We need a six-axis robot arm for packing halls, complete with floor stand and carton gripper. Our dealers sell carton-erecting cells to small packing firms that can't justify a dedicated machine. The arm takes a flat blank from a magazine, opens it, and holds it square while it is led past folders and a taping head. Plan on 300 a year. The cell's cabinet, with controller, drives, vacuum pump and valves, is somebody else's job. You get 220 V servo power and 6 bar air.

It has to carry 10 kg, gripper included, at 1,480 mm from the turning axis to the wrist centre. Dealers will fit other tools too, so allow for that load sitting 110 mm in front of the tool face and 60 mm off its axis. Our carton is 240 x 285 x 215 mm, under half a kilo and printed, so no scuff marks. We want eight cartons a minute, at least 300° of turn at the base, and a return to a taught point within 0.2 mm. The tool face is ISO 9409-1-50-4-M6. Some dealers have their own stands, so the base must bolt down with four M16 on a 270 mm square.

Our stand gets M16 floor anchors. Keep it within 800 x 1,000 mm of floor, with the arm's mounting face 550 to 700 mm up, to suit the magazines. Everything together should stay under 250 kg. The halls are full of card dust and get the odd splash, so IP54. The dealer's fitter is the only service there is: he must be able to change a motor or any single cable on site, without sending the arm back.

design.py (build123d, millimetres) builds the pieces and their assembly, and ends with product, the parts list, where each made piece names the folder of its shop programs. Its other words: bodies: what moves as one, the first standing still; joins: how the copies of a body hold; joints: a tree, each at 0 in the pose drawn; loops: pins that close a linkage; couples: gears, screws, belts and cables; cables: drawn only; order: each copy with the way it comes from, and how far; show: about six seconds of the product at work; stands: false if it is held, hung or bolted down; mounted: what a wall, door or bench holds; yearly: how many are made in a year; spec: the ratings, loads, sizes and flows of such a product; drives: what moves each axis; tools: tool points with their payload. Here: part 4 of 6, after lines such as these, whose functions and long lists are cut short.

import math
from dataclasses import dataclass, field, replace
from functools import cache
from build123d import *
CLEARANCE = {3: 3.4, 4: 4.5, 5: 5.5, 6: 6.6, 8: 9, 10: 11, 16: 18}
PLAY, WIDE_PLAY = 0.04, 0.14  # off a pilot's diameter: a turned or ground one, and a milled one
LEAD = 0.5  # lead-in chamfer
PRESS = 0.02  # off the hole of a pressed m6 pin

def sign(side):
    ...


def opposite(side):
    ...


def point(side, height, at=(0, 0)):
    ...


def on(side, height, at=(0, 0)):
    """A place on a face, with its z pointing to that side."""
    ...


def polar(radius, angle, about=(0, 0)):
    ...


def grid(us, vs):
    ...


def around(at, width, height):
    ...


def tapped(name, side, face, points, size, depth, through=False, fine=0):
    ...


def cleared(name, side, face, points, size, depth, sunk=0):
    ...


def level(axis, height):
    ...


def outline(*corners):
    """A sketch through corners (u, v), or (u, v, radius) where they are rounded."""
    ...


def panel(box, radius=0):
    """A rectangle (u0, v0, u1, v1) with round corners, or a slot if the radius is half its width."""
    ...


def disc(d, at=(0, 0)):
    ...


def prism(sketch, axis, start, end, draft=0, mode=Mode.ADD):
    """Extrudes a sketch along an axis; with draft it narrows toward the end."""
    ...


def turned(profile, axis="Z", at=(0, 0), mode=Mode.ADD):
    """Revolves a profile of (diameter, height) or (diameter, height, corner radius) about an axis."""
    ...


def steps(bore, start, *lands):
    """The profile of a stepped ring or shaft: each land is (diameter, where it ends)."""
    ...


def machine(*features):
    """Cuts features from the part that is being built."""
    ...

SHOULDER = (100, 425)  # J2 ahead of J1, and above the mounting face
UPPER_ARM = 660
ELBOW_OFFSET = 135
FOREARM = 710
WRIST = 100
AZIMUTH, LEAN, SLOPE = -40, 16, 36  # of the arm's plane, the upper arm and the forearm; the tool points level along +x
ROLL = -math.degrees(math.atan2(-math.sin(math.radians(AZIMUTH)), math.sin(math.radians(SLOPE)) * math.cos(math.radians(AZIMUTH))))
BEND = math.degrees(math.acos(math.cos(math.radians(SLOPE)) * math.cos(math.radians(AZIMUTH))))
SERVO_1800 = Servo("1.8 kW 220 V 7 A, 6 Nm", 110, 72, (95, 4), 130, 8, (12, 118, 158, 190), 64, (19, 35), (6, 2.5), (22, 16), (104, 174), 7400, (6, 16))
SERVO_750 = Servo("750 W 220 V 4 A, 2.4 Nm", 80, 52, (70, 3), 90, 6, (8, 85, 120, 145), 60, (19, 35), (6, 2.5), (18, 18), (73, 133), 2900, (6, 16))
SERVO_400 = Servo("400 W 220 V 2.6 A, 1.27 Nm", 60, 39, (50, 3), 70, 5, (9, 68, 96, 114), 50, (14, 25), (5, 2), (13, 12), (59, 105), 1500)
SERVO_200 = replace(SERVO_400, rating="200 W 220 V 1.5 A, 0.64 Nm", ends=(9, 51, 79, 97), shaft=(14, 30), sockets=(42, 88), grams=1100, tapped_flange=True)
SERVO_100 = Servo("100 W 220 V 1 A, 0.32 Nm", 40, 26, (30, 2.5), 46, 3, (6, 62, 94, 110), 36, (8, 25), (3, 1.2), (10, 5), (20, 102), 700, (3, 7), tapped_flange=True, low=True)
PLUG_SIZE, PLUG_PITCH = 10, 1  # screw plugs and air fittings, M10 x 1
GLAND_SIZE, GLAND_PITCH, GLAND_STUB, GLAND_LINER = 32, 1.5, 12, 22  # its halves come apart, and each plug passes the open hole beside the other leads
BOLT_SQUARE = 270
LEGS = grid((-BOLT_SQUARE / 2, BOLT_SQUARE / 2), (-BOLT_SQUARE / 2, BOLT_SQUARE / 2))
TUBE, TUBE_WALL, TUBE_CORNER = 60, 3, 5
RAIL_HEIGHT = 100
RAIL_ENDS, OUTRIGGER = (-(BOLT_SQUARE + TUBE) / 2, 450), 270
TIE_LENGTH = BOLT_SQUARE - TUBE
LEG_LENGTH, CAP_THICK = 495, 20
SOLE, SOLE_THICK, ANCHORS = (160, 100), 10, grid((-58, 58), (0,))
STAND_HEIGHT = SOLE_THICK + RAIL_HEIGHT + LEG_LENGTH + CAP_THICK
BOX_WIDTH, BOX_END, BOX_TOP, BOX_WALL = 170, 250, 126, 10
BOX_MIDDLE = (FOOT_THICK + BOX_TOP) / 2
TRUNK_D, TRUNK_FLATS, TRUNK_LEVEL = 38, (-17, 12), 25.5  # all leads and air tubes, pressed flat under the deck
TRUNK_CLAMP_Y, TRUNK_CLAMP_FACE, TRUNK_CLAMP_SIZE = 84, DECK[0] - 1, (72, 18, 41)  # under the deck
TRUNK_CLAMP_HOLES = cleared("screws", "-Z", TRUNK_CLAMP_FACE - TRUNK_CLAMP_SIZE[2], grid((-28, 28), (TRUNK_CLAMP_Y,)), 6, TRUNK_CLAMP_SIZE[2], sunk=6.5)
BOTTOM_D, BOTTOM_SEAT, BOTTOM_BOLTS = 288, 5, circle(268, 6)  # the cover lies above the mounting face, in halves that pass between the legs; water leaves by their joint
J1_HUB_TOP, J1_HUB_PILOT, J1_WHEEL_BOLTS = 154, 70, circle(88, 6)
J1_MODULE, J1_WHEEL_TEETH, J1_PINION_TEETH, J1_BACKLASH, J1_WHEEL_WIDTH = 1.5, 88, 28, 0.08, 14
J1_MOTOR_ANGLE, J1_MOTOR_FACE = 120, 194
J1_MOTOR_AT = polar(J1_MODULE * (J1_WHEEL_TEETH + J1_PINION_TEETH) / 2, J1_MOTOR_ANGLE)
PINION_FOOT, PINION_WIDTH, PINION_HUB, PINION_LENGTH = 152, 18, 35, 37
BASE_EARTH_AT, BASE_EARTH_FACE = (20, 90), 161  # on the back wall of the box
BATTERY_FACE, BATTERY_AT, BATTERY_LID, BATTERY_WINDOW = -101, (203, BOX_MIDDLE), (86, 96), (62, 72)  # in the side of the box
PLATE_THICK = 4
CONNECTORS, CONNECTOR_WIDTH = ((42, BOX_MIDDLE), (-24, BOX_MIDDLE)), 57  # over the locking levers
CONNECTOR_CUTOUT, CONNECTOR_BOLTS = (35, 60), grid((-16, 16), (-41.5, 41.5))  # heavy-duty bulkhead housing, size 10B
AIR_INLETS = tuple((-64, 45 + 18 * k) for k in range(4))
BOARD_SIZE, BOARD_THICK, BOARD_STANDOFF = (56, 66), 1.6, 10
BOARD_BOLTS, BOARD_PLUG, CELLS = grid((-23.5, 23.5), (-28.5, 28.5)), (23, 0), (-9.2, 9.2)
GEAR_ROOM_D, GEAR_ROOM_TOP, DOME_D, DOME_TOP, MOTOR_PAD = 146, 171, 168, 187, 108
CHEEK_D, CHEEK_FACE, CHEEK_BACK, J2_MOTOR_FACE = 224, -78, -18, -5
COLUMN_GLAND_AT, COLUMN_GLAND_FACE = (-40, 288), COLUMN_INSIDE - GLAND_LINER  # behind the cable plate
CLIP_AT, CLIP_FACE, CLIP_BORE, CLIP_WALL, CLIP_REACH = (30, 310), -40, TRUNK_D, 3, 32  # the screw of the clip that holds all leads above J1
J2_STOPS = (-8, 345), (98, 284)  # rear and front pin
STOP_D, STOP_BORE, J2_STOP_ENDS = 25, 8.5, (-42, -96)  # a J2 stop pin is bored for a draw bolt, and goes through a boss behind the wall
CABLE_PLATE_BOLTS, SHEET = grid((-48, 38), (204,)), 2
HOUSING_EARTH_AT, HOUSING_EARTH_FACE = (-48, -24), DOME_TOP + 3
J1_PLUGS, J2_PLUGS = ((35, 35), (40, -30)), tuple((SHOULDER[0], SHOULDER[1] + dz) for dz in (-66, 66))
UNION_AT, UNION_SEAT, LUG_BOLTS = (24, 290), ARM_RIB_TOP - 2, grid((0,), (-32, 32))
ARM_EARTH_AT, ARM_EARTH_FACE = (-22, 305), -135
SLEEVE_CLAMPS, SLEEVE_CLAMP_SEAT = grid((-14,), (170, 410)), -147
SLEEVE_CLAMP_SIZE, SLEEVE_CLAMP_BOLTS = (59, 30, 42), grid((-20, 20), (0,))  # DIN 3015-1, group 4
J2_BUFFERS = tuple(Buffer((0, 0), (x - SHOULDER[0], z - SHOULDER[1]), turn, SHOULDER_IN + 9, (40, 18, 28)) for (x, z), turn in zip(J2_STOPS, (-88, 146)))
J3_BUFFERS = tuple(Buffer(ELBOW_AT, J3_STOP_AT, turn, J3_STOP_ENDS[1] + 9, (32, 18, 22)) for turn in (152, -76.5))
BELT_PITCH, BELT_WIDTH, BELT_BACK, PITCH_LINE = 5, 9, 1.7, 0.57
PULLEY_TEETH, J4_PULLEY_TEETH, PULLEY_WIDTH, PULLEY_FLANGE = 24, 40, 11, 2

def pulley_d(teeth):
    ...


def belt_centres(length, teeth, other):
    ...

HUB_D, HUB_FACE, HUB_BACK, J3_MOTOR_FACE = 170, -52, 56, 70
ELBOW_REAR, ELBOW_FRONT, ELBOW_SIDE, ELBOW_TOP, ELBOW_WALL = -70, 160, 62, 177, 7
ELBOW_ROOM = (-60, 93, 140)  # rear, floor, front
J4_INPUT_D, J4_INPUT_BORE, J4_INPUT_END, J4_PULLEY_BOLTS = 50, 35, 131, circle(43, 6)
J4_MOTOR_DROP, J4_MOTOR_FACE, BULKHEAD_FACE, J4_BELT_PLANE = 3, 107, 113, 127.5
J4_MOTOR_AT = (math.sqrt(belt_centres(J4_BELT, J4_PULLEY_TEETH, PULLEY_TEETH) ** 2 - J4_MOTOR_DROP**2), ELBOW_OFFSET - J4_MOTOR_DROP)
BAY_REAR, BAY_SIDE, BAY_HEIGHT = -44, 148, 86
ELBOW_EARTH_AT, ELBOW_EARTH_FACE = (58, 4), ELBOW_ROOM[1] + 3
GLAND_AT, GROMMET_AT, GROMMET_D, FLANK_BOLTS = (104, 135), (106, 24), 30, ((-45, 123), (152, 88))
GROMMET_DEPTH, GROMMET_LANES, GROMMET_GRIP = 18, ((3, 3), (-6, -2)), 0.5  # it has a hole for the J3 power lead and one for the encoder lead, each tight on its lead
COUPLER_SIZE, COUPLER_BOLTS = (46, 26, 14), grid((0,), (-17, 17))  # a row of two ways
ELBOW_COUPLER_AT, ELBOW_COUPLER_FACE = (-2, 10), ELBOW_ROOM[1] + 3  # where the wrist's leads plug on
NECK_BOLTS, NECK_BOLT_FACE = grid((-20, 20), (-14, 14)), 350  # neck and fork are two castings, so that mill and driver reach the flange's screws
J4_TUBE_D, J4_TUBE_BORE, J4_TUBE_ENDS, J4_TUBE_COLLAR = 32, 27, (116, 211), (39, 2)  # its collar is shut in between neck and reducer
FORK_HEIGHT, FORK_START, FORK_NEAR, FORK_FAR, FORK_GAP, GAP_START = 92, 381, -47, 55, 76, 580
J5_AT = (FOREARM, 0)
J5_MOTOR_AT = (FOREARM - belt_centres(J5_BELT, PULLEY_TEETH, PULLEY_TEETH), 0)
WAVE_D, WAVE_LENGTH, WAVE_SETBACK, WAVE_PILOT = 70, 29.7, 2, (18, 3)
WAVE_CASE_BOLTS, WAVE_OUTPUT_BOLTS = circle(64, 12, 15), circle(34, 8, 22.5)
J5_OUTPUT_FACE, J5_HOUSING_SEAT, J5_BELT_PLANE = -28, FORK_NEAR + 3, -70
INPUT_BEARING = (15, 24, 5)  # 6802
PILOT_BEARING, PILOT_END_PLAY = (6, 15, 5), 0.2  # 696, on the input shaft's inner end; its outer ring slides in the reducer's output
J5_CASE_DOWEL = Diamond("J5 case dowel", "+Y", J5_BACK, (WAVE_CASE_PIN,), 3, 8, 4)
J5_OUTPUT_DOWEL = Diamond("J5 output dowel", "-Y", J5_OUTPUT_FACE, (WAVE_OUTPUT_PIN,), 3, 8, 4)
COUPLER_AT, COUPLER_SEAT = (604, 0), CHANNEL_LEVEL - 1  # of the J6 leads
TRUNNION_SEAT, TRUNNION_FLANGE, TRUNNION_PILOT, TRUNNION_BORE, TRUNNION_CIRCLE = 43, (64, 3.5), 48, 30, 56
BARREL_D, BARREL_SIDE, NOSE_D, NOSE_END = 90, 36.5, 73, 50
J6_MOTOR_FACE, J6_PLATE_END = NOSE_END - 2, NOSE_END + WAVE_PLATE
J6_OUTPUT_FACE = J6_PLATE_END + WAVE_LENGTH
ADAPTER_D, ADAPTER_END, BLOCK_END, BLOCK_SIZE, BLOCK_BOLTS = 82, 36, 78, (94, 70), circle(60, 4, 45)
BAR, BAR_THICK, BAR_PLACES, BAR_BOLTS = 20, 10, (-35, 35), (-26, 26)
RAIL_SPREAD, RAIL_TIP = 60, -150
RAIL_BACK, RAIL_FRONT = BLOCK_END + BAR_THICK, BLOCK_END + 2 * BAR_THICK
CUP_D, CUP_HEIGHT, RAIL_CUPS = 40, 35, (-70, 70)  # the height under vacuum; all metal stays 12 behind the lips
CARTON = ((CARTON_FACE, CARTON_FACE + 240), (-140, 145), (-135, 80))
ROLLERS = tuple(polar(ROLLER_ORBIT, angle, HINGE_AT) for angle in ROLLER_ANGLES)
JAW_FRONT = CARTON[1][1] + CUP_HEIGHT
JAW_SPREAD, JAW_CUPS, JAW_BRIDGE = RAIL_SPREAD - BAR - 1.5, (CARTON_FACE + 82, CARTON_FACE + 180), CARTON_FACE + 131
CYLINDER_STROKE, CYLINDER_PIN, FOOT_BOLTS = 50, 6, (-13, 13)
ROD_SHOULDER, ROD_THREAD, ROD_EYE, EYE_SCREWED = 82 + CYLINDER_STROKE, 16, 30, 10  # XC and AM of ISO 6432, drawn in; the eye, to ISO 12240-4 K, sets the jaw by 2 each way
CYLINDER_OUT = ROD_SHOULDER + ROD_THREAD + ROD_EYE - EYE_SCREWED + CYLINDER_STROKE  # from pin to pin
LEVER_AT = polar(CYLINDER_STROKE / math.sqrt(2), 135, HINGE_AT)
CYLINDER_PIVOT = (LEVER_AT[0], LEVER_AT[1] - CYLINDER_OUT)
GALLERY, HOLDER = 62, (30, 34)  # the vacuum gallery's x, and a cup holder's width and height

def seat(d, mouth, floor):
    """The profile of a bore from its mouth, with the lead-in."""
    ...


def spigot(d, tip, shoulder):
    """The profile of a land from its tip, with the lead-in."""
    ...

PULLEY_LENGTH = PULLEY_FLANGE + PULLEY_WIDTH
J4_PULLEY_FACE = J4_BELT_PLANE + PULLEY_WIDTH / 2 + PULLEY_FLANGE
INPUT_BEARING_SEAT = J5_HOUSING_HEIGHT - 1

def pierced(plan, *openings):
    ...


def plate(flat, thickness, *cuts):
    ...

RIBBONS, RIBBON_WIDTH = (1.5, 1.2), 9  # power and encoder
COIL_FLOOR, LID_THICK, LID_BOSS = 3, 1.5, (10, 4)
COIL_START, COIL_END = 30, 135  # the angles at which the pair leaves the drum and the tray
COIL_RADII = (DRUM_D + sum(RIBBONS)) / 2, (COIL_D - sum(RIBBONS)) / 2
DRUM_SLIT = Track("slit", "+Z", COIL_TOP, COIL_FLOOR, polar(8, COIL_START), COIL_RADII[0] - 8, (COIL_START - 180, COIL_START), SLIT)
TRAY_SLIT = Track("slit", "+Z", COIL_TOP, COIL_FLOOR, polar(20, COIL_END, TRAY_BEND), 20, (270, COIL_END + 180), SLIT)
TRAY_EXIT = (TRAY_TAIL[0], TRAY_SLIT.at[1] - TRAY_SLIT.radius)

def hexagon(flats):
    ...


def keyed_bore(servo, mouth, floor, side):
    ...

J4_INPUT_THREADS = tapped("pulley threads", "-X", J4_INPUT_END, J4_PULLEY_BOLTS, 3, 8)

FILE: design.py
def make_j4_generator():
    with BuildPart() as generator:
        turned(steps(J4_INPUT_BORE, J4_INPUT_END, (J4_INPUT_D - 0.02, 158.05), (56, 166), (77.5, 176.95), (J4_INPUT_D - 0.02, 187)), "X")
        machine(J4_INPUT_THREADS)
    return generator.part


# The wrist's two units lie with their output's face at z = 0.
WAVE_CASE_HOLES = cleared("case screws", "+Z", -WAVE_SETBACK, WAVE_CASE_BOLTS, 3, WAVE_LENGTH - WAVE_SETBACK)
WAVE_OUTPUT_THREADS = tapped("output threads", "+Z", 0, WAVE_OUTPUT_BOLTS, 6, 8.5)
WAVE_OUTPUT_D, WAVE_CUP, WAVE_GENERATOR = 45, (50, 51.3, -14), (-28, -22.8)  # the flexspline's bore, outside and floor; the generator's faces
WAVE_HUB_D, WAVE_SHOULDER, WAVE_RELIEF = 14, -8, (13, -7)  # the generator's hub; in the output, the pilot bearing's shoulder and the relief for its inner ring
PILOT_END = WAVE_SHOULDER - PILOT_END_PLAY
PILOT_COLLAR = (8, PILOT_END - PILOT_BEARING[2])  # the inner ring's shoulder

J5_SHAFT_END, J5_KEY_LENGTH = J5_BELT_PLANE - PULLEY_WIDTH / 2 - PULLEY_FLANGE - J5_OUTPUT_FACE, 10
J6_SHAFT_END, J6_WEB = J6_MOTOR_FACE + SERVO_100.shaft[1] - J6_OUTPUT_FACE, 2


def make_wave_case():
    bore, (_, spline, floor) = WAVE_OUTPUT_D + 0.06, WAVE_CUP
    with BuildPart() as case:
        turned([(bore, -0.5), (58, -0.5), (58, -WAVE_SETBACK), (WAVE_D - PLAY, -WAVE_SETBACK), *spigot(WAVE_D - PLAY, -WAVE_LENGTH, -WAVE_LENGTH + 1)[1::-1],
                (spline + 0.1, -WAVE_LENGTH), (spline + 0.1, floor + 1), (bore, floor + 1), (bore, -10), (bore + 5, -7.5), (bore, -5)])
        machine(WAVE_CASE_HOLES, replace(J5_CASE_DOWEL, side="+Z", face=-WAVE_LENGTH).socket)
    return case.part


def make_wave_output():
    d, (bore, spline, floor), lip = WAVE_OUTPUT_D - PLAY, WAVE_CUP, WAVE_GENERATOR[0] - 0.5
    with BuildPart() as output:
        turned([(0, -WAVE_PILOT[1]), *seat(WAVE_PILOT[0], 0, -WAVE_PILOT[1])[::-1], (d, 0), (d, -5.05), (d + 4.9, -7.5), (d, -9.95), (d, floor + 0.95), (spline, floor + 0.95), (spline, lip), (bore, lip), (bore, floor),
                *seat(PILOT_BEARING[1], floor, WAVE_SHOULDER), (WAVE_RELIEF[0], WAVE_SHOULDER), WAVE_RELIEF, (0, WAVE_RELIEF[1])])
        machine(WAVE_OUTPUT_THREADS, replace(J5_OUTPUT_DOWEL, side="-Z", face=0).socket)
    return output.part


def make_j5_key():
    """DIN 6885 A."""
    (width, height), radius = SERVO_200.key, SERVO_200.shaft[0] / 2
    with BuildPart() as key:
        prism(panel(around((0, J5_SHAFT_END + PULLEY_LENGTH / 2), width, J5_KEY_LENGTH), width / 2), "X", radius + height - width, radius + height)
    return key.part


def make_j5_generator():
    """Its shaft carries the pulley, and runs in a bearing on each side of the cam: one in the housing, one in the output."""
    shoulder = J5_HOUSING_SEAT - INPUT_BEARING_SEAT + INPUT_BEARING[2] - J5_OUTPUT_FACE
    with BuildPart() as generator:
        turned(steps(0, J5_SHAFT_END, (SERVO_200.shaft[0] - 0.02, J5_SHAFT_END + PULLEY_LENGTH), (INPUT_BEARING[0] + 0.01, shoulder), (INPUT_BEARING[0] + 2.5, WAVE_GENERATOR[0]), (WAVE_CUP[0] - 0.1, WAVE_GENERATOR[1]),
                     (WAVE_HUB_D, PILOT_COLLAR[1] - LEAD), PILOT_COLLAR))
        turned([(0, PILOT_END), *spigot(PILOT_BEARING[0] + PRESS / 4, PILOT_END, PILOT_COLLAR[1]), (0, PILOT_COLLAR[1])])  # the 696's journal, k5
        add(make_j5_key(), mode=Mode.SUBTRACT)
    return generator.part


def make_j6_generator():
    """Keyed to the motor's shaft and drawn onto its end by a screw."""
    with BuildPart() as generator:
        turned(steps(CLEARANCE[3], WAVE_GENERATOR[0], (WAVE_CUP[0] - 0.1, WAVE_GENERATOR[1]), (WAVE_HUB_D, J6_SHAFT_END + J6_WEB)))
        keyed_bore(SERVO_100, WAVE_GENERATOR[0], J6_SHAFT_END, "Z")
    return generator.part


def make_belt(length, teeth):
    """Round a pulley at the origin and the motor's on +x; its teeth are not drawn."""
    centres = belt_centres(length, teeth, PULLEY_TEETH)

    def loop(over):
        large, small = pulley_d(teeth) / 2 + over, pulley_d(PULLEY_TEETH) / 2 + over
        angle = math.degrees(math.acos((large - small) / centres))
        with BuildSketch() as sketch:
            with BuildLine():
                ThreePointArc(polar(large, angle), (-large, 0), polar(large, -angle))
                ThreePointArc(polar(small, angle, (centres, 0)), (centres + small, 0), polar(small, -angle, (centres, 0)))
                for side in (-1, 1):
                    Line(polar(large, side * angle), polar(small, side * angle, (centres, 0)))
            make_face()
        return sketch.sketch

    with BuildPart() as belt:
        prism(pierced(loop(BELT_BACK), loop(0.02)), "Z", -BELT_WIDTH / 2, BELT_WIDTH / 2)
    return belt.part


HOOD_END, CONNECTOR_DEPTH = 86, 16
UNION_WIDTH, UNION_LENGTH, UNION_HEIGHT, UNION_FOOT = 34, 52, 28, 5
COUPLER_FOOT, FITTING_END = 4, 16
SLEEVE_D, SLEEVE_BORE = 31, 26  # slit corrugated conduit, wide enough for eight leads and two earths at their real sizes
GLAND_NUT, GLAND_RADIUS, GLAND_BEND, GLAND_SOCKET = 6, 38, 45, 16
GLAND_MOUTH = Pos(GLAND_RADIUS, 0, GLAND_NUT) * Rot(0, GLAND_BEND, 0) * Pos(-GLAND_RADIUS, 0, 0)  # where its bend ends, and the sleeve begins
SLEEVE_CLAMP_SINK = 6.5
TERMINAL_THICK, TERMINAL_END = 0.8, (17, 0, 2.5)


def make_connector():
    """Heavy-duty connector, size 10B: bulkhead housing with its hood plugged on and both levers locked."""
    half = CONNECTOR_WIDTH / 2
    with BuildPart() as lever:
        prism(outline((15, 7, 4), (27, 7, 4), (37, 46, 3), (37, 56, 2), (31, 56, 2), (15, 36, 5)), "X", 2 - half, half - 2)
        prism(panel((5 - half, 0, half - 5, 34)), "Z", 0, 60, mode=Mode.SUBTRACT)
        for peg in ((21, 13), (22, 33)):
            prism(disc(7, peg), "X", -half, half)
    with BuildPart() as connector:
        prism(panel(around((0, 0), 43, 93), 4), "Z", 0, 4)
        prism(panel(around((0, 0), CONNECTOR_CUTOUT[0] - 1, CONNECTOR_CUTOUT[1] - 1), 3), "Z", -CONNECTOR_DEPTH, 0)
        prism(panel(around((0, 0), 40, 70), 6), "Z", 4, 25)
        prism(panel(around((0, 0), 43, 73), 9), "Z", 25, 70, 6)
        prism(hexagon(27), "Z", 70, HOOD_END)
        with Locations(Rot(0, 0, 0), Rot(0, 0, 180)):
            add(lever.part)
        machine(cleared("screws", "+Z", 4, CONNECTOR_BOLTS, 4, 4))
    return connector.part


def make_clip():
    """DIN 3016, rubber lined; its screw is at the origin, and its loop lies toward -x."""
    middle = (-CLIP_REACH, CLIP_BORE / 2 + CLIP_WALL)
    with BuildPart() as clip:
        prism(disc(CLIP_BORE + 2 * CLIP_WALL, middle), "Y", -10, 10)
        prism(panel((-CLIP_REACH - 3, -10, 10, 10), 3), "Z", 0, CLIP_WALL - 1)
        prism(disc(CLIP_BORE, middle), "Y", -10, 10, mode=Mode.SUBTRACT)
        machine(cleared("screw", "+Z", CLIP_WALL - 1, [(0, 0)], 6, CLIP_WALL - 1))
    return clip.part


def make_sleeve_clamp():
    """Its two screws draw its halves shut on the sleeve; drawn as one."""
    width, length, height = SLEEVE_CLAMP_SIZE
    with BuildPart() as clamp:
        prism(panel(around((0, 0), width, length), 6), "Z", 0, height)
        prism(disc(SLEEVE_D, (0, height / 2)), "Y", -length, length, mode=Mode.SUBTRACT)
        machine(cleared("screws", "+Z", height, SLEEVE_CLAMP_BOLTS, 6, height, sunk=SLEEVE_CLAMP_SINK))
    return clamp.part


def make_trunk_clamp():
    """Its two screws draw its halves shut on the trunk; drawn as one."""
    width, length, height = TRUNK_CLAMP_SIZE
    with BuildSketch() as opening:
        add(disc(TRUNK_D, (0, TRUNK_LEVEL)))
        add(panel((-TRUNK_D, TRUNK_LEVEL + TRUNK_FLATS[0], TRUNK_D, TRUNK_LEVEL + TRUNK_FLATS[1])), mode=Mode.INTERSECT)
    with BuildPart() as clamp:
        prism(panel(around((0, TRUNK_CLAMP_Y), width, length), 4), "Z", TRUNK_CLAMP_FACE - height, TRUNK_CLAMP_FACE)
        prism(opening.sketch, "Y", TRUNK_CLAMP_Y - length, TRUNK_CLAMP_Y + length, mode=Mode.SUBTRACT)
        machine(TRUNK_CLAMP_HOLES)
    return clamp.part


def make_union_block():
    with BuildPart() as union:
        prism(panel(around((0, 0), UNION_WIDTH, 76), 8), "Z", 0, UNION_FOOT)
        prism(panel(around((0, 0), UNION_WIDTH, UNION_LENGTH), 4), "Z", UNION_FOOT, UNION_HEIGHT)
        machine(cleared("screws", "+Z", UNION_FOOT, LUG_BOLTS, 5, UNION_FOOT))
    return union.part


def coupler_ways(rows):
    _, width, height = COUPLER_SIZE
    return grid((-width / 4, width / 4), [(row + 0.5) * height for row in range(rows)])


def make_coupler(rows):
    """Keyed plugs, latched from both ends into a block with two feet."""
    length, width, height = COUPLER_SIZE
    with BuildPart() as coupler:
        prism(panel(around((0, 0), 10, 42), 3), "Z", 0, COUPLER_FOOT)
        prism(panel((-10, -width / 2, 10, width / 2), 2), "Z", 0, rows * height)
        for way in coupler_ways(rows):
            prism(disc(11, way), "X", -length / 2, length / 2)
        machine(cleared("screws", "+Z", COUPLER_FOOT, COUPLER_BOLTS, 3, COUPLER_FOOT))
    return coupler.part


TIE_THICK, TIE_WIDTH = 1.2, 4


def make_tie(inside, head):
    """A cable tie drawn round a sketch, with its head at a place on it."""
    with BuildPart() as tie:
        prism(offset(inside, TIE_THICK, mode=Mode.PRIVATE), "Z", -TIE_WIDTH / 2, TIE_WIDTH / 2)
        prism(panel(around(head, 6, 6), 1), "Z", -3, 3)
        prism(inside, "Z", -3, 3, mode=Mode.SUBTRACT)
    return tie.part


def round_tie(d):
    return make_tie(disc(d), (d / 2 + 2, 0))


def make_grommet():
    """Closes the elbow's box round the J3 leads; the slits by which they are laid in are pressed shut and not drawn."""
    with BuildPart() as part:
        turned(steps(0, -GROMMET_DEPTH, (GROMMET_D + 0.8, 0), (GROMMET_D + 6, 3)))
        for lane, (d, _) in zip(GROMMET_LANES, LEADS[3]):
            with Locations(lane):
                Hole((d - GROMMET_GRIP) / 2)
    return part.part


def make_gland():
    """A swivel elbow that bends toward +x; it holds the sleeve by its ribs, and lines the hole in the wall."""
    with BuildPart() as gland:
        turned(steps(0, -GLAND_LINER, (SLEEVE_BORE + 3, -GLAND_STUB), (GLAND_SIZE, 0)))
        prism(hexagon(41), "Z", 0, GLAND_NUT)
        prism(disc(SLEEVE_BORE), "Z", -GLAND_LINER, GLAND_NUT, mode=Mode.SUBTRACT)
        revolve((level("Z", GLAND_NUT) * pierced(disc(SLEEVE_D + 4), disc(SLEEVE_BORE))).faces(), Axis((GLAND_RADIUS, 0, GLAND_NUT), (0, 1, 0)), GLAND_BEND)
        extrude((GLAND_MOUTH * pierced(disc(SLEEVE_D + 7), disc(SLEEVE_D))).faces(), GLAND_SOCKET)
    return gland.part


def make_air_fitting(through=False):
    """Push-in fitting, straight, with a hexagon socket in its bore; a bulkhead one takes a tube at each end."""
    with BuildPart() as fitting:
        turned(steps(3.8, -14 if through else -7, (PLUG_SIZE, 0), (12, 13), (10, FITTING_END)))
        prism(hexagon(4), "Z", -4, 4, mode=Mode.SUBTRACT)
    return fitting.part


def make_ring_terminal():
    """DIN 46237, for M5; its barrel lies toward +x."""
    with BuildPart() as terminal:
        prism(disc(10), "Z", 0, TERMINAL_THICK)
        prism(panel((0, -2, 9, 2)), "Z", 0, TERMINAL_THICK)
        prism(disc(4.4, (0, TERMINAL_END[2])), "X", 7, TERMINAL_END[0])
        prism(disc(5.3), "Z", 0, TERMINAL_THICK, mode=Mode.SUBTRACT)
    return terminal.part


TEE_HEIGHT, TEE_REACH = RAIL_SPREAD - BLOCK_SIZE[1] / 2, 18


def make_air_tee():
    with BuildPart() as tee:
        turned(steps(0, -7, (PLUG_SIZE, 0), (11, TEE_HEIGHT)))
        prism(hexagon(13), "Z", 0, 6)
        prism(disc(12, (0, TEE_HEIGHT)), "X", -TEE_REACH, TEE_REACH)
        prism(disc(4), "Z", -7, TEE_HEIGHT, mode=Mode.SUBTRACT)
        prism(disc(4.5, (0, TEE_HEIGHT)), "X", -TEE_REACH, TEE_REACH, mode=Mode.SUBTRACT)
    return tee.part


CUP_STEM = 20
HOLDER_THREAD = tapped("cup thread", "-Z", 0, [(0, 0)], PLUG_SIZE, 13, fine=PLUG_PITCH)
HOLDER_PORT = RAIL_BACK - GALLERY


def make_cup():
    with BuildPart() as cup:
        turned([(4, -CUP_STEM), (PLUG_SIZE, -CUP_STEM), (PLUG_SIZE, 0), (17, 0), (17, 10), (CUP_D - 4, 17), (24, 25), (CUP_D, CUP_HEIGHT - 1), (CUP_D, CUP_HEIGHT), (CUP_D - 4, CUP_HEIGHT), (18, 25), (CUP_D - 10, 17), (4, 10)])
    return cup.part


def make_cup_holder():
    """Check valve block, with a push-in port at each side."""
    with BuildPart() as holder:
        prism(panel(around((0, 0), HOLDER[0], HOLDER[0]), 3), "Z", 0, HOLDER[1])
        machine(HOLDER_THREAD)
        prism(disc(4), "Z", 0, HOLDER_PORT, mode=Mode.SUBTRACT)
        prism(disc(4.5, (0, HOLDER_PORT)), "X", -HOLDER[0], HOLDER[0], mode=Mode.SUBTRACT)
    return holder.part


CYLINDER_BORE, PISTON, CYLINDER_PORTS, PORT_HEIGHT = (28, 90), 12, (18, 104), 20
ROD_END, EYE_FOOT, NUT_THICK = ROD_SHOULDER + CYLINDER_STROKE + ROD_THREAD, CYLINDER_OUT - ROD_EYE, 3
EYE_THREAD = tapped("rod thread", "-X", EYE_FOOT, [(0, 0)], 6, 13)


def make_cylinder_barrel():
    """ISO 6432, 16 x 50, along x from its rear eye."""
    with BuildPart() as barrel:
        turned(steps(0, 9, (19, ROD_SHOULDER - 22), (16, ROD_SHOULDER - 5)), "X")
        prism(panel((-7, -7, 12, 7), 6.9), "Z", -6, 6)
        for x in CYLINDER_PORTS:
            prism(disc(9, (x, 0)), "Z", 0, PORT_HEIGHT)
        turned(steps(0, CYLINDER_BORE[0] - 0.1, (16, CYLINDER_BORE[1]), (6.05, ROD_SHOULDER)), "X", mode=Mode.SUBTRACT)
        prism(disc(CYLINDER_PIN + 0.05), "Z", -6, 6, mode=Mode.SUBTRACT)
    return barrel.part


def make_cylinder_rod():
    with BuildPart() as rod:
        turned(steps(0, CYLINDER_BORE[1] - PISTON, (15.94, CYLINDER_BORE[1]), (6, ROD_END)), "X")
    return rod.part


def make_rod_eye():
    with BuildPart() as eye:
        turned(steps(0, EYE_FOOT, (13, EYE_FOOT + 5), (10, CYLINDER_OUT - 7)), "X")
        prism(disc(20, (CYLINDER_OUT, 0)), "Z", -4.5, 4.5)
        prism(disc(CYLINDER_PIN + 0.05, (CYLINDER_OUT, 0)), "Z", -5, 5, mode=Mode.SUBTRACT)
        machine(EYE_THREAD)
    return eye.part


def make_rod_nut():
    """ISO 4035."""
    return plate(pierced(hexagon(10), disc(6)), NUT_THICK)


CLEVIS_HEIGHT, CLEVIS_OFFSET, CLEVIS_FOOT = CYLINDER_PIVOT[0] - RAIL_BACK, CYLINDER_PIVOT[1] - BAR_PLACES[0], 3


def make_clevis():
    with BuildPart() as clevis:
        prism(panel(around((0, 0), BAR, 36), 3), "Z", 0, CLEVIS_FOOT)
        for side in (-1, 1):
            prism(outline((-9, 0), (9, 0), (9, 5), (CLEVIS_OFFSET + 7, 10, 3), (CLEVIS_OFFSET + 7, CLEVIS_HEIGHT + 7, 5), (CLEVIS_OFFSET - 7, CLEVIS_HEIGHT + 7, 5), (CLEVIS_OFFSET - 7, 14, 4)), "Y", side * 6.1, side * 9)
        prism(disc(CYLINDER_PIN - PRESS, (CLEVIS_OFFSET, CLEVIS_HEIGHT)), "Y", -10, 10, mode=Mode.SUBTRACT)
        machine(cleared("screws", "+Z", CLEVIS_FOOT, grid((0,), FOOT_BOLTS), 4, CLEVIS_FOOT))
    return clevis.part


def make_carton():
    (x0, x1), (y0, y1), (z0, z1) = CARTON
    with BuildPart() as carton:
        prism(panel((x0, y0, x1, y1), 4), "Z", z0, z1)
        prism(panel((x0 + 3, y0 + 3, x1 - 3, y1 - 3), 1), "Z", z0 + 3, z1 - 3, mode=Mode.SUBTRACT)
        for z, way in ((z0, 1), (z1, -1)):
            prism(panel(((x0 + x1) / 2 - 1, y0 + 3, (x0 + x1) / 2 + 1, y1 - 3)), "Z", z, z + 3 * way, mode=Mode.SUBTRACT)
    return carton.part


# ================================================================ where everything stands
STAND = Pos(0, 0, 0)
BASE = Pos(0, 0, STAND_HEIGHT)
TURN = BASE * Rot(0, 0, AZIMUTH)
J2 = TURN * Pos(SHOULDER[0], 0, SHOULDER[1])
ARM = J2 * Rot(0, LEAN, 0)
ELBOW = ARM * Pos(0, 0, UPPER_ARM) * Rot(0, SLOPE - LEAN, 0)
J4 = ELBOW * Pos(0, 0, ELBOW_OFFSET)
FORE = J4 * Rot(ROLL, 0, 0)
J5 = FORE * Pos(FOREARM, 0, 0)
HAND = J5 * Rot(0, -BEND, 0)
TOOL = Pos((HAND * Pos(WRIST, 0, 0)).position)
J6 = TOOL * Pos(-WRIST, 0, 0)

PINION_TURN = J1_MOTOR_ANGLE + 180 - 180 / J1_PINION_TEETH
WHEEL_PLACE = TURN * Pos(0, 0, J1_HUB_TOP) * Rot(0, 0, J1_MOTOR_ANGLE)
PINION_PLACE = TURN * on("+Z", PINION_FOOT, J1_MOTOR_AT) * Rot(0, 0, PINION_TURN)
SHAFTS = {
    1: TURN * on("-Z", J1_MOTOR_FACE, J1_MOTOR_AT) * Rot(0, 0, -PINION_TURN),
    2: TURN * on("-Y", J2_MOTOR_FACE, SHOULDER),
    3: ELBOW * on("-Y", J3_MOTOR_FACE),
    4: ELBOW * on("+X", J4_MOTOR_FACE, J4_MOTOR_AT),
    5: FORE * on("-Y", FORK_NEAR, J5_MOTOR_AT),
    6: HAND * on("+X", J6_MOTOR_FACE),
}
MOTORS = {axis: SHAFTS[axis] * Rot(0, 0, turn) for axis, turn in {1: PINION_TURN - J1_MOTOR_ANGLE - 90, 2: 180, 3: 0, 4: 180, 5: 180, 6: 90}.items()}
MOTOR_BODIES = {1: "turntable", 2: "turntable", 3: "elbow", 4: "elbow", 5: "forearm", 6: "wrist"}
SERVOS = {1: SERVO_1800, 2: SERVO_1800, 3: SERVO_750, 4: SERVO_400, 5: SERVO_200, 6: SERVO_100}
PULLEY_MIDDLE = PULLEY_FLANGE + PULLEY_WIDTH / 2
PULLEYS = [ELBOW * on("+X", J4_BELT_PLANE - PULLEY_MIDDLE, J4_MOTOR_AT), FORE * on("-Y", J5_BELT_PLANE + PULLEY_MIDDLE, J5_MOTOR_AT), FORE * on("+Y", J5_BELT_PLANE - PULLEY_MIDDLE, J5_AT)]
J4_PULLEY_PLACE = J4 * on("-X", J4_PULLEY_FACE)
J4_BELT_PLACE = J4 * on("+X", J4_BELT_PLANE) * Rot(0, 0, -math.degrees(math.atan2(J4_MOTOR_DROP, J4_MOTOR_AT[0])))
TRUNNION_PLACE, BEARING_PLACE = J5 * on("+Y", TRUNNION_SEAT), J5 * on("-Y", BARREL_SIDE)
J6_PLATE_PLACE, FLANGE_PLACE, ADAPTER_PLACE = HAND * on("+X", NOSE_END), J6 * on("+X", J6_OUTPUT_FACE), TOOL * on("+X", 0)
BELT_SIDE_PLACE, CABLE_SIDE_PLACE, LID_PLACE = FORE * on("-Y", FORK_NEAR), FORE * on("+Y", FORK_FAR), ELBOW * on("+Z", ELBOW_TOP)
PLATE_FACE = BOX_END + PLATE_THICK
BATTERY_LID_PLACE = BASE * on("+X", BATTERY_FACE - PLATE_THICK, BATTERY_AT) * Rot(0, 0, 180)
BOARD_PLACE = BATTERY_LID_PLACE * Pos(0, 0, BOARD_STANDOFF)
J5_UNIT, J6_UNIT, J5_HOUSING_PLACE = on("+Y", J5_OUTPUT_FACE), on("+X", J6_OUTPUT_FACE), J5 * on("-Y", J5_HOUSING_SEAT)
INPUT_BEARING_PLACE, PILOT_BEARING_PLACE = J5_HOUSING_PLACE * on("-Z", INPUT_BEARING_SEAT), J5 * J5_UNIT * on("-Z", PILOT_END)
COUPLER_PLACE, ELBOW_COUPLER_PLACE = FORE * on("+Y", COUPLER_SEAT, COUPLER_AT), ELBOW * on("+Z", ELBOW_COUPLER_FACE, ELBOW_COUPLER_AT)
TRAY_PLACE, DRUM_PLACE = J5 * on("+Y", COUPLER_SEAT), HAND * on("+Y", COUPLER_SEAT)
CLIP_PLACE = TURN * on("+Y", CLIP_FACE, CLIP_AT)
GLANDS = [TURN * on("-Y", COLUMN_GLAND_FACE, COLUMN_GLAND_AT), ELBOW * on("-Y", -ELBOW_SIDE + 1, GLAND_AT) * Rot(0, 0, 210)]
CYLINDER = TOOL * on("+Z", 0, CYLINDER_PIVOT) * Rot(0, 0, math.degrees(math.atan2(LEVER_AT[1] - CYLINDER_PIVOT[1], LEVER_AT[0] - CYLINDER_PIVOT[0])))
GALLERY_PORT = (GALLERY, 0)
RAIL_CUP_PLACES, JAW_CUP_PLACES = grid(RAIL_CUPS, (-RAIL_SPREAD, RAIL_SPREAD)), grid(JAW_CUPS, (-JAW_SPREAD, JAW_SPREAD))
UNION_PLACE = ARM * on("-Y", UNION_SEAT, UNION_AT)
HOLDER_BLANKS = [TOOL * on(side, y + sign(side) * HOLDER[0] / 2, (GALLERY, z)) for side, y in zip(("-Y", "+Y"), RAIL_CUPS) for z in (-RAIL_SPREAD, RAIL_SPREAD)]
JAW_BLANK = TOOL * on("-X", JAW_CUPS[0] - HOLDER[0] / 2, (JAW_FRONT + BAR_THICK + HOLDER_PORT, JAW_SPREAD))
EARTH_PLACES = [BASE * on("+Y", BASE_EARTH_FACE, BASE_EARTH_AT), ARM * on("-Y", ARM_EARTH_FACE, ARM_EARTH_AT) * Rot(0, 0, -90), TURN * on("+Z", HOUSING_EARTH_FACE, HOUSING_EARTH_AT) * Rot(0, 0, 180),
                ELBOW * on("+Z", ELBOW_EARTH_FACE, ELBOW_EARTH_AT) * Rot(0, 0, -20)]


def at(frame, x=0, y=0, z=0):
    return [round(value, 4) for value in (frame * Pos(x, y, z)).position]


def toward(frame, way):
    way = point(way, sign(way)) if isinstance(way, str) else Vector(way).normalized()
    return [round(value, 7) for value in (frame * Pos(way)).position - frame.position]


def places(frame, side, height, points):
    return [frame * on(side, height, at) for at in points]


def seats(frame, holes):
    return [frame * place for place in holes.seats]


# ---------------------------------------------------------------- cables and air tubes
def mark(body, frame, place, way):
    return [body, at(frame, *place), toward(frame, way)]


def route(*runs):
    """Runs are (body, frame, corner, ...). The way starts and ends along its outer legs, and rounds each corner from the middle of one leg to that of the next."""
    corners = [(body, (frame * Pos(corner)).position) for body, frame, *run in runs for corner in run]
    legs = list(zip(corners, corners[1:]))
    shares = [(legs[0], 0), *((leg, 0.5) for leg in legs[1:-1]), (legs[-1], 1)]
    return [mark((b if share == 1 else a)[0], STAND, a[1] + (b[1] - a[1]) * share, b[1] - a[1]) for (a, b), share in shares]


def link(before, after, leads, *runs):
    """Joins two ways round corners; leads: how far the first and the last corner lie from them."""
    (first, start, out), (last, end, into) = before[-1], after[0]
    return before + route((first, STAND, start, Vector(start) + Vector(out) * leads[0]), *runs, (last, STAND, Vector(end) - Vector(into) * leads[1], end))[1:-1] + after


def backward(way):
    return [[body, place, [-part for part in along]] for body, place, along in way[::-1]]


def strand(way, lane):
    """A lead or tube in a bundle; its lane is (across, up) from the middle, where the way starts."""
    side = Vector(0, 0, 1).cross(Vector(way[0][2])).normalized()
    marks, out = [], side * lane[0] + Vector(way[0][2]).cross(side) * lane[1]
    for (_, _, before), (body, place, along) in zip(way[:1] + way, way):
        turn = Vector(before).cross(Vector(along))
        out = out.rotate(Axis((0, 0, 0), turn), Vector(before).get_angle(Vector(along))) if turn.length > 1e-6 else out
        marks.append(mark(body, STAND, Vector(place) + out, along))
    return marks


def cable(d, finish, *ways):
    return {"d": d, "finish": finish, "through": [mark for way in ways for mark in way]}


def across(mark):
    """A place on a cable, with its z along it."""
    return Plane(mark[1], z_dir=mark[2]).location


SHEATH, BLUE, CLEAR, EARTH = "black rubber", "#2a6fd6 plastic", "#d9d6dc plastic", "#7fb51f plastic"
AIR_TUBE, AIR_SPREAD, EARTH_D = 6, 4.3, 3
POWER, ENCODER = 0, 1

# The diameter of each axis' power and encoder lead, and their lanes in the trunk
LEADS = {
    1: ((11, (10.5, -8)), (5, (-8, -14))),
    2: ((11, (13, 3)), (5, (-8, 9.5))),
    3: ((9.5, (-1, -10.5)), (5, (-8, -8))),
    4: ((7.5, (3, -2.5)), (5, (-5, -4))),
    5: ((6, (-2, 6)), (5, (-8, 2))),
    6: ((6, (4, 4.5)), (5, (-2.5, 0.5))),
}
EARTH_LANES = {"turntable": (9, 10), "upper arm": (2, 8.5), "elbow": (5, -13)}
AIR_LANES = ((-13.5, -8.5), (-10.5, -3), (-16, 0), (-13.5, 5.5))
WRIST_LANES = grid((-3, 3), (-3, 3))
SLEEVE_LANE, AIR_LANE = (0.5, -2.5), (-13.5, -1.5)  # the middles of the leads that go on in the sleeve, and of the air tubes
BUNDLE = AIR_TUBE + 2 * AIR_SPREAD
INSIDE, HOOD, FLOOR = PLATE_FACE - CONNECTOR_DEPTH, PLATE_FACE + HOOD_END, 10 - STAND_HEIGHT
(POWER_X, _), (SIGNAL_X, _) = CONNECTORS
CLIP_MIDDLE = (CLIP_AT[0] - CLIP_REACH, CLIP_FACE + CLIP_BORE / 2 + CLIP_WALL)
SLEEVE_Y = SLEEVE_CLAMP_SEAT - SLEEVE_CLAMP_SIZE[2] / 2
UNION_Y, UNION_LANES = UNION_SEAT - 19, (-10.5, -3.5, 3.5, 10.5)
NECK_TIE = 296
HOSE_Y, HALF_HOLDER = JAW_FRONT + BAR_THICK + HOLDER_PORT, HOLDER[0] / 2


def contact(which, x, z):
    """Out of the back of the power or the signal connector."""
    return [mark("base", BASE, (CONNECTORS[which][0] + x, INSIDE, BOX_MIDDLE + z), "-Y")]


def plug(axis, which):
    return [mark(MOTOR_BODIES[axis], MOTORS[axis], SERVOS[axis].plugs[which], "-X")]


def terminal(k, body):
    return [mark(body, EARTH_PLACES[k], TERMINAL_END, "-X")]


def gland(k, body):
    """Outward, to the end of its socket."""
    return [mark(body, place, (0, 0, z), "+Z") for place, ends in ((GLANDS[k], (-GLAND_LINER, GLAND_NUT)), (GLANDS[k] * GLAND_MOUTH, (0, GLAND_SOCKET))) for z in ends]


def sleeve_clamp(k):
    x, z = SLEEVE_CLAMPS[k]
    return [mark("upper arm", ARM, (x, SLEEVE_Y, z + way * SLEEVE_CLAMP_SIZE[1] / 2), "+Z") for way in (-1, 1)]


def grommet(which):
    dx, dy = GROMMET_LANES[which]
    return [mark("elbow", ELBOW, (GROMMET_AT[0] + dx, GROMMET_AT[1] + dy, ELBOW_ROOM[1] + dz), "-Z") for dz in (0, -GROMMET_DEPTH)]


def coupler(body, k, end):
    """At the rear (-1) or front (1) end of one way of the elbow's or the forearm's coupler."""
    place, rows = {"elbow": (ELBOW_COUPLER_PLACE, 2), "forearm": (COUPLER_PLACE, 1)}[body]
    return [mark(body, place, (end * COUPLER_SIZE[0] / 2, *coupler_ways(rows)[k]), "+X")]


def union(k, end):
    return [mark("upper arm", ARM, (UNION_AT[0] + UNION_LANES[k], UNION_Y, UNION_AT[1] + end * UNION_LENGTH / 2), "+Z")]


def cylinder_port(k):
    return [mark("cylinder", CYLINDER, (CYLINDER_PORTS[k], 0, PORT_HEIGHT), "-Z")]


# The trunk: from the box down to its clamp, and up through J1 to the clip; it twists over the 330 between them
TRUNK = [*route(("base", BASE, (0, 152, 46), (0, 136, 46), (0, 108, TRUNK_LEVEL), (0, TRUNK_CLAMP_Y + TRUNK_CLAMP_SIZE[1] / 2, TRUNK_LEVEL))),
         *route(("base", BASE, (0, 38, TRUNK_LEVEL), (0, 0, TRUNK_LEVEL), (0, 0, TRUNK_LEVEL + 38))),
         *route(("turntable", TURN, (0, 0, 200), (0, 0, 225), (*CLIP_MIDDLE, 275), (*CLIP_MIDDLE, CLIP_AT[1] - 10))), mark("turntable", TURN, (*CLIP_MIDDLE, CLIP_AT[1] + 10), "+Z")]
# The sleeve: from the column's gland round J2 to two clamps, and on round J3 to the elbow's gland
SHOULDER_SLEEVE = link(gland(0, "turntable")[2:], sleeve_clamp(0), (39, 33), ("turntable", TURN, (88, -148, 290), (143, -161, 344)), ("upper arm", ARM, (46, -165, 18)))
ELBOW_SLEEVE = link(sleeve_clamp(1), backward(gland(1, "elbow")[2:]), (57, 32), ("upper arm", ARM, (-26, -175, 622), (45, -194, 695)))
ARM_LEADS = link(strand(TRUNK, SLEEVE_LANE), gland(0, "turntable")[:2], (45, 25), ("turntable", TURN, (-62, 5, 384), (-89, 10, 320))) + SHOULDER_SLEEVE + ELBOW_SLEEVE + backward(gland(1, "elbow")[:2])
# The wrist's leads twist in a straight run through J4
WRIST_LEADS = [mark("elbow", J4, (J4_TUBE_ENDS[0] - 26, 0, 0), "+X"), mark("elbow", J4, (J4_TUBE_ENDS[0], 0, 0), "+X"), mark("forearm", FORE, (NECK_BOLT_FACE - 5, 0, 0), "+X")]
# The air tubes: up from the floor to the inlets; through J1, round the column and the shoulder to the union block; then over the elbow and the neck, hanging along the forearm
SUPPLY_AIR = route(("base", BASE, (-60, 320, 90), (-85, 350, 20), (-120, 330, -154), (-73, 320, -250), (137, 340, -432), (250, 400, -460), (370, 570, FLOOR), (520, 700, FLOOR)))
LOWER_AIR = link(strand(TRUNK, AIR_LANE), [mark("upper arm", ARM, (UNION_AT[0], UNION_Y, z), "+Z") for z in (150, 215)], (30, 39), ("turntable", TURN, (-87, -32, 353), (-159, -61, 326), (-95, -136, 301), (13, -188, 252), (109, -193, 273)), ("upper arm", ARM, (65, -187, -53), (33, -188, 65)))
UPPER_AIR = route(("upper arm", ARM, (UNION_AT[0], UNION_Y, 365), (UNION_AT[0], UNION_Y, 450), (18, -184, 560), (30, -176, 640)), ("elbow", ELBOW, (128, -137, 88), (172, -62, 36)),
                  ("forearm", FORE, (256, 6, -74), (NECK_TIE, -45, -34), (NECK_TIE, -52, 30), (336, -92, 42), (400, -100, -10), (490, -92, -66), (631, -92, -100), (726, -52, -80)), ("tool", TOOL, (-40, -62, -26)))
BUNDLE_TIES = [LOWER_AIR[len(TRUNK) + 2], LOWER_AIR[-4], *(UPPER_AIR[k] for k in (2, 7, 9, 13))]


def trunk_lead(which, lane, sleeved=False):
    """From its contact in a connector to the clip, or on through the sleeve into the elbow."""
    way = strand(ARM_LEADS, (lane[0] - SLEEVE_LANE[0], lane[1] - SLEEVE_LANE[1])) if sleeved else strand(TRUNK, lane)
    return link(contact(which, 1.4 * lane[0] + (8 if which == ENCODER else -8), 1.8 * lane[1]), way, (22, 22))


def motor_lead(axis, which, end, *bends):
    d, lane = LEADS[axis][which]
    return cable(d, SHEATH, link(trunk_lead(which, lane, sleeved=axis > 2), end, *bends))


def wrist_lead(axis, which, k, end, *bends):
    """From way k of the elbow's coupler through J4."""
    return cable(LEADS[axis][which][0], SHEATH, link(link(coupler("elbow", k, 1), strand(WRIST_LEADS, WRIST_LANES[k]), (18, 18)), end, *bends))


def air_tube(way, angle):
    return strand(way, polar(AIR_SPREAD, angle))


def in_coil(body, frame, at, heading):
    return mark(body, frame, (*at, COIL_FLOOR + RIBBON_WIDTH / 2), (*polar(1, heading), 0))


def ribbon(which):
    """From the drum's slit, round the coil, and out through the tray's slit to the forearm's coupler; drawn round."""
    side = (RIBBONS[1 - which] / 2) * (1 if which == ENCODER else -1)  # outward in the coil, from the pair's middle
    start, sweep, count = COIL_START - BEND, COIL_END + 720 - COIL_START + BEND, 18
    drum = [in_coil("wrist", DRUM_PLACE, polar(DRUM_SLIT.radius + side, COIL_START - back, DRUM_SLIT.at), COIL_START - back + 90) for back in (120, 60, 0)]
    coil = []
    for k in range(1, count):
        share, rise = k / count, COIL_RADII[1] - COIL_RADII[0]
        radius, angle = COIL_RADII[0] + side + rise * share**2, start + sweep * share
        coil.append(in_coil("forearm", TRAY_PLACE, polar(radius, angle), angle + 90 - math.degrees(2 * rise * share / math.radians(sweep) / radius)))
    tray = [in_coil("forearm", TRAY_PLACE, polar(COIL_RADII[1] + side, COIL_END), COIL_END + 90),
            *(in_coil("forearm", TRAY_PLACE, polar(TRAY_SLIT.radius - side, angle, TRAY_SLIT.at), angle - 90) for angle in TRAY_SLIT.angles[::-1]),
            in_coil("forearm", TRAY_PLACE, (TRAY_EXIT[0], TRAY_EXIT[1] + side), 180)]
    return link(drum + coil + tray, backward(coupler("forearm", which, 1)), (5, 5))


def ribbon_plug(which):
    """A low plug's lead leaves along the motor."""
    x, y, z = SERVOS[6].plugs[which]
    way = 1 if which == ENCODER else -1
    return [mark("wrist", MOTORS[6], (SERVOS[6].frame / 2 + 3, y, z + way * SERVOS[6].socket[0] / 2), (0, 0, way))]


# Electrics. The controller's cabinet is left out; its two cables end at the base's connectors.
#   Motor rail: 310 V DC link from 220 V mains, fused 25 A; six servo drives, 21 A peak at J1 and J2, 12 A at J3, 8, 5 and 3 A at the wrist; each trips on its motor's overload.
#   Brake rail: 24 V, fused 5 A, one relay output for each brake (0.6 A at J1 and J2, 0.3 A at the others); the brakes close without current.
#   Encoder rail: 5 V 0.2 A from each drive, with its serial pair; 3.6 V from the battery board, fused 100 mA, keeps the turn counts.
#   Motor phases and earth: from the power connector (40 A contacts for J1 to J3, 10 A for the wrist), one six-core torsion lead to each motor
#     (2.5 mm2 at J1 and J2, 1.5 at J3, 0.75 at J4, 0.5 at J5 and J6), those of J3 to J6 in the sleeve.
#   Brake pairs: from the signal connector across the box in the brake lead, then in each motor's power lead.
#   Encoders: from the signal connector, one shielded lead to each motor. Each encoder reads its motor's thermal sensor and reports it on the serial pair.
#   The leads of J5 and J6 are parted at the elbow's coupler, and those of J6 again under the cable side cover; two ribbons with a plug at each end cross J5.
#   Each lead is changed alone: its contacts unclip from the base's connector, the clamps, glands, grommet and sleeve open, and its plug passes every hole beside the others.
#   Earth: base, turntable, upper arm and elbow each have a lead from the power connector and a screw of their own; forearm and wrist have the earth core of the motor
#     whose metal plate is screwed to them on bare faces, so no link is earthed through a bearing.
#   Stop: two channels from the buttons and the fence door to the cabinet's safety relay, which drops the drives' contactor and the brake rail.
#   Air: the cabinet's 24 V valves feed the four inlets: vacuum for the rails' cups, 6 bar to either end of the jaw's cylinder, and vacuum for the jaw's cups.
#     The tubes hang outside the forearm with slack for the packing cycle: with this gripper on, the controller's soft limits hold J4 and J6 to 100 degrees each way from the drawn pose.
CABLES = [
    cable(20, SHEATH, route(("base", BASE, (POWER_X, HOOD, BOX_MIDDLE), (POWER_X, 440, BOX_MIDDLE), (130, 437, -112), (254, 420, -232), (442, 420, -376), (740, 420, FLOOR), (1000, 420, FLOOR)))),  # power from the cabinet
    cable(20, SHEATH, route(("base", BASE, (SIGNAL_X, HOOD, BOX_MIDDLE), (SIGNAL_X, 460, BOX_MIDDLE), (96, 450, -136), (208, 430, -290), (353, 440, -450), (540, 460, FLOOR), (1000, 460, FLOOR)))),  # signals to the cabinet
    cable(3, SHEATH, link([mark("base", BOARD_PLACE, (*BOARD_PLUG, BOARD_THICK), "+Z")], backward(contact(ENCODER, -10, 25)), (18, 20), ("base", BASE, (6, 156, 96), (31, 172, 110), (20, 202, 114)))),  # battery lead, with a loop that lets the lid out
    cable(7, SHEATH, link(contact(ENCODER, 10, 24), backward(contact(POWER, -10, 24)), (23, 23))),  # brake lead
    cable(EARTH_D, EARTH, link(contact(POWER, 12, 24), terminal(0, "base"), (30, 13))),
    cable(EARTH_D, EARTH, link(trunk_lead(POWER, EARTH_LANES["turntable"]), terminal(2, "turntable"), (25, 28), ("turntable", TURN, (-30, -5, 353), (-76, -28, 305)))),
    cable(EARTH_D, EARTH, link(trunk_lead(POWER, EARTH_LANES["upper arm"], sleeved=True)[:-len(ELBOW_SLEEVE) - 2], terminal(1, "upper arm"), (53, 14))),  # out of the sleeve's slit, between its clamps
    cable(EARTH_D, EARTH, link(trunk_lead(POWER, EARTH_LANES["elbow"], sleeved=True), terminal(3, "elbow"), (13, 12))),
    cable(SLEEVE_D, SHEATH, SHOULDER_SLEEVE, ELBOW_SLEEVE),
    motor_lead(1, POWER, plug(1, POWER), (43, 40), ("turntable", TURN, (-39, 4, 403), (-127, -5, 373))),
    motor_lead(1, ENCODER, plug(1, ENCODER), (42, 25), ("turntable", TURN, (-78, -10, 411))),
    motor_lead(2, POWER, plug(2, POWER), (29, 28), ("turntable", TURN, (-20, 52, 400))),
    motor_lead(2, ENCODER, plug(2, ENCODER), (16, 29), ("turntable", TURN, (-11, 36, 370))),
    motor_lead(3, POWER, link(grommet(POWER), plug(3, POWER), (28, 55), ("elbow", ELBOW, (67, 95, -19), (65, 99, -88), (129, 139, -82))), (9, 35), ("elbow", ELBOW, (109, 2, 150))),
    motor_lead(3, ENCODER, link(grommet(ENCODER), plug(3, ENCODER), (60, 92), ("elbow", ELBOW, (114, 141, -37), (116, 163, -149), (196, 226, -103))), (5, 31), ("elbow", ELBOW, (100, 3, 149))),
    motor_lead(4, POWER, plug(4, POWER), (15, 18), ("elbow", ELBOW, (86, 3, 151))),
    motor_lead(4, ENCODER, plug(4, ENCODER), (10, 19), ("elbow", ELBOW, (87, -10, 144))),
    motor_lead(5, POWER, coupler("elbow", 1, -1), (17, 27), ("elbow", ELBOW, (56, -12, 139), (-35, -37, 148))),
    motor_lead(5, ENCODER, coupler("elbow", 2, -1), (19, 20), ("elbow", ELBOW, (33, 0, 150), (-37, 4, 140))),
    motor_lead(6, POWER, coupler("elbow", 0, -1), (31, 23), ("elbow", ELBOW, (22, -7, 147), (-41, 1, 148))),
    motor_lead(6, ENCODER, coupler("elbow", 3, -1), (17, 23), ("elbow", ELBOW, (55, 4, 145), (-33, 6, 160))),
    wrist_lead(5, POWER, 1, plug(5, POWER), (13, 13)),
    wrist_lead(5, ENCODER, 2, plug(5, ENCODER), (15, 15)),
    wrist_lead(6, POWER, 0, coupler("forearm", POWER, -1), (19, 16), ("forearm", FORE, (426, 47, -8), (460, 58, -5))),
    wrist_lead(6, ENCODER, 3, coupler("forearm", ENCODER, -1), (23, 14), ("forearm", FORE, (448, 64, 9), (524, 46, 3))),
    cable(RIBBONS[POWER], CLEAR, link(ribbon_plug(POWER), ribbon(POWER), (6, 17), ("wrist", HAND, (6, 18, 23), (4, 28, 0)))),
    cable(RIBBONS[ENCODER], CLEAR, link(ribbon_plug(ENCODER), ribbon(ENCODER), (7, 14), ("wrist", HAND, (-17, 19, 23), (8, 28, -5)))),
    *(cable(AIR_TUBE, BLUE, [mark("base", BASE, (x, PLATE_FACE + FITTING_END, z), "+Y")], air_tube(SUPPLY_AIR, angle)[1:]) for (x, z), angle in zip(AIR_INLETS, (300, 210, 30, 120))),
    *(cable(AIR_TUBE, finish, link([mark("base", BASE, (x, PLATE_FACE - 14, z), "-Y")], strand(TRUNK, lane), (22, 22)), air_tube(LOWER_AIR, angle)[len(TRUNK):], union(k, -1))
      for k, (finish, (x, z), lane, angle) in enumerate(zip((BLUE, CLEAR, CLEAR, BLUE), AIR_INLETS, AIR_LANES, (270, 0, 180, 90)))),
    *(cable(AIR_TUBE, CLEAR, link(union(k, 1) + air_tube(UPPER_AIR, angle), end, *bends)) for k, (angle, (end, *bends)) in enumerate(zip((80, 170, 350, 260), (
        (cylinder_port(1), (12, 32), ("tool", TOOL, (49, -35, 64), (98, 12, 86))),
        ([mark("tool", TOOL, (GALLERY, -BLOCK_SIZE[0] / 2 - FITTING_END, 0), "+Y")], (24, 49), ("tool", TOOL, (16, -124, -8))),
        (cylinder_port(0), (43, 58), ("tool", TOOL, (22, -56, 56), (64, -25, 110))),
        ([mark("jaw", TOOL, (JAW_CUPS[0] - HALF_HOLDER, HOSE_Y, -JAW_SPREAD), "+X")], (52, 74), ("tool", TOOL, (23, -9, -62), (30, 58, -56), (40, 136, -42)), ("jaw", TOOL, (48, 220, -39))))))),
    *(cable(AIR_TUBE, BLUE, route(("tool", TOOL, (GALLERY, way * TEE_REACH, z), (GALLERY, y - way * HALF_HOLDER, z)))) for z in (-RAIL_SPREAD, RAIL_SPREAD) for y, way in zip(RAIL_CUPS, (-1, 1))),
    *(cable(AIR_TUBE, BLUE, route(("jaw", TOOL, (JAW_CUPS[0] + HALF_HOLDER, HOSE_Y, z), (JAW_CUPS[1] - HALF_HOLDER, HOSE_Y, z)))) for z in (-JAW_SPREAD, JAW_SPREAD)),
    cable(AIR_TUBE, BLUE, route(("jaw", TOOL, *((JAW_CUPS[1] + HALF_HOLDER + out, HOSE_Y, way * JAW_SPREAD) for out, way in ((0, -1), (JAW_SPREAD, -1), (JAW_SPREAD, 1), (0, 1)))))),
]


PLACES = {
    "Floor rail": places(STAND, "+X", RAIL_ENDS[0], grid((-BOLT_SQUARE / 2, BOLT_SQUARE / 2), (SOLE_THICK + RAIL_HEIGHT / 2,))),
    "Floor tie": places(STAND, "-Y", TIE_LENGTH / 2, grid((-BOLT_SQUARE / 2, BOLT_SQUARE / 2), (SOLE_THICK + RAIL_HEIGHT / 2,))),
    "Outrigger": [on(side, sign(side) * (BOLT_SQUARE + TUBE) / 2, (-BOLT_SQUARE / 2, SOLE_THICK + RAIL_HEIGHT / 2)) for side in ("-Y", "+Y")],
    "Foot plate": [*(Pos(RAIL_ENDS[1] - SOLE[1] / 2, way * BOLT_SQUARE / 2) * Rot(0, 0, 90) for way in (-1, 1)), *(Pos(-BOLT_SQUARE / 2, way * ((BOLT_SQUARE + TUBE - SOLE[1]) / 2 + OUTRIGGER)) for way in (-1, 1))],
    "Leg": places(STAND, "+Z", SOLE_THICK + RAIL_HEIGHT, LEGS),
    "Leg cap": [BASE * on("+Z", -CAP_THICK, (x, y)) * Rot(0, 0, math.degrees(math.atan2(y, x)) - 45) for x, y in LEGS],
    "Earth terminal": EARTH_PLACES,
    "Air inlet": places(BASE, "+Y", PLATE_FACE, AIR_INLETS),
    "Board standoff": places(BATTERY_LID_PLACE, "+Z", 0, BOARD_BOLTS),
    "Bottom cover": [BASE * Pos(0, 0, BOTTOM_SEAT - SHEET) * Rot(0, 0, turn) for turn in (0, 180)],
    "J2 stop pin": places(TURN, "-Y", J2_STOP_ENDS[0], J2_STOPS),
    "J2 buffer": [ARM * buffer.place for buffer in J2_BUFFERS],
    "J3 buffer": [ARM * buffer.place for buffer in J3_BUFFERS],
    "Harness gland": GLANDS,
    "Sleeve clamp": places(ARM, "-Y", SLEEVE_CLAMP_SEAT, SLEEVE_CLAMPS),
    "Elbow access plug": places(ELBOW, "-X", BAY_REAR, SERVO_400.bolts(J4_MOTOR_AT)),
    "Fork access plug": places(FORE, "+X", GAP_START, NECK_BOLTS),
    "Turntable grease plug": places(TURN, "+Z", DOME_TOP - 2, J1_PLUGS) + places(TURN, "+Y", J2_MOTOR_FACE, J2_PLUGS),
    "Bundle tie": [across(place) for place in BUNDLE_TIES],
    "Pulley": PULLEYS,
    "Cross bar": places(TOOL, "+X", BLOCK_END, grid(BAR_PLACES, (0,))),
    "Cup rail": [TOOL * Pos(0, 0, z - BAR / 2) for z in (-RAIL_SPREAD, RAIL_SPREAD)],
    "Jaw arm": [TOOL * Pos(0, 0, z - BAR / 2) for z in (-JAW_SPREAD, JAW_SPREAD)],
    "Hinge pin": [TOOL * on(side, sign(side) * (JAW_SPREAD - BAR / 2), place) for side in ("-Z", "+Z") for place in ROLLERS],
    "Hinge bush": [TOOL * on(opposite(side), sign(side) * (RAIL_SPREAD - BAR / 2 - 0.25), place) for side in ("-Z", "+Z") for place in ROLLERS],
    "Air tee": [TOOL * on(side, sign(side) * BLOCK_SIZE[1] / 2, GALLERY_PORT) * Rot(0, 0, 90) for side in ("-Z", "+Z")],
    "Rail cup": places(TOOL, "+X", RAIL_FRONT, RAIL_CUP_PLACES),
    "Rail cup holder": places(TOOL, "-X", RAIL_BACK, RAIL_CUP_PLACES),
    "Blanking plug": [*HOLDER_BLANKS, JAW_BLANK],
    "Jaw cup": places(TOOL, "-Y", JAW_FRONT, JAW_CUP_PLACES),
    "Jaw cup holder": places(TOOL, "+Y", JAW_FRONT + BAR_THICK, JAW_CUP_PLACES),
}
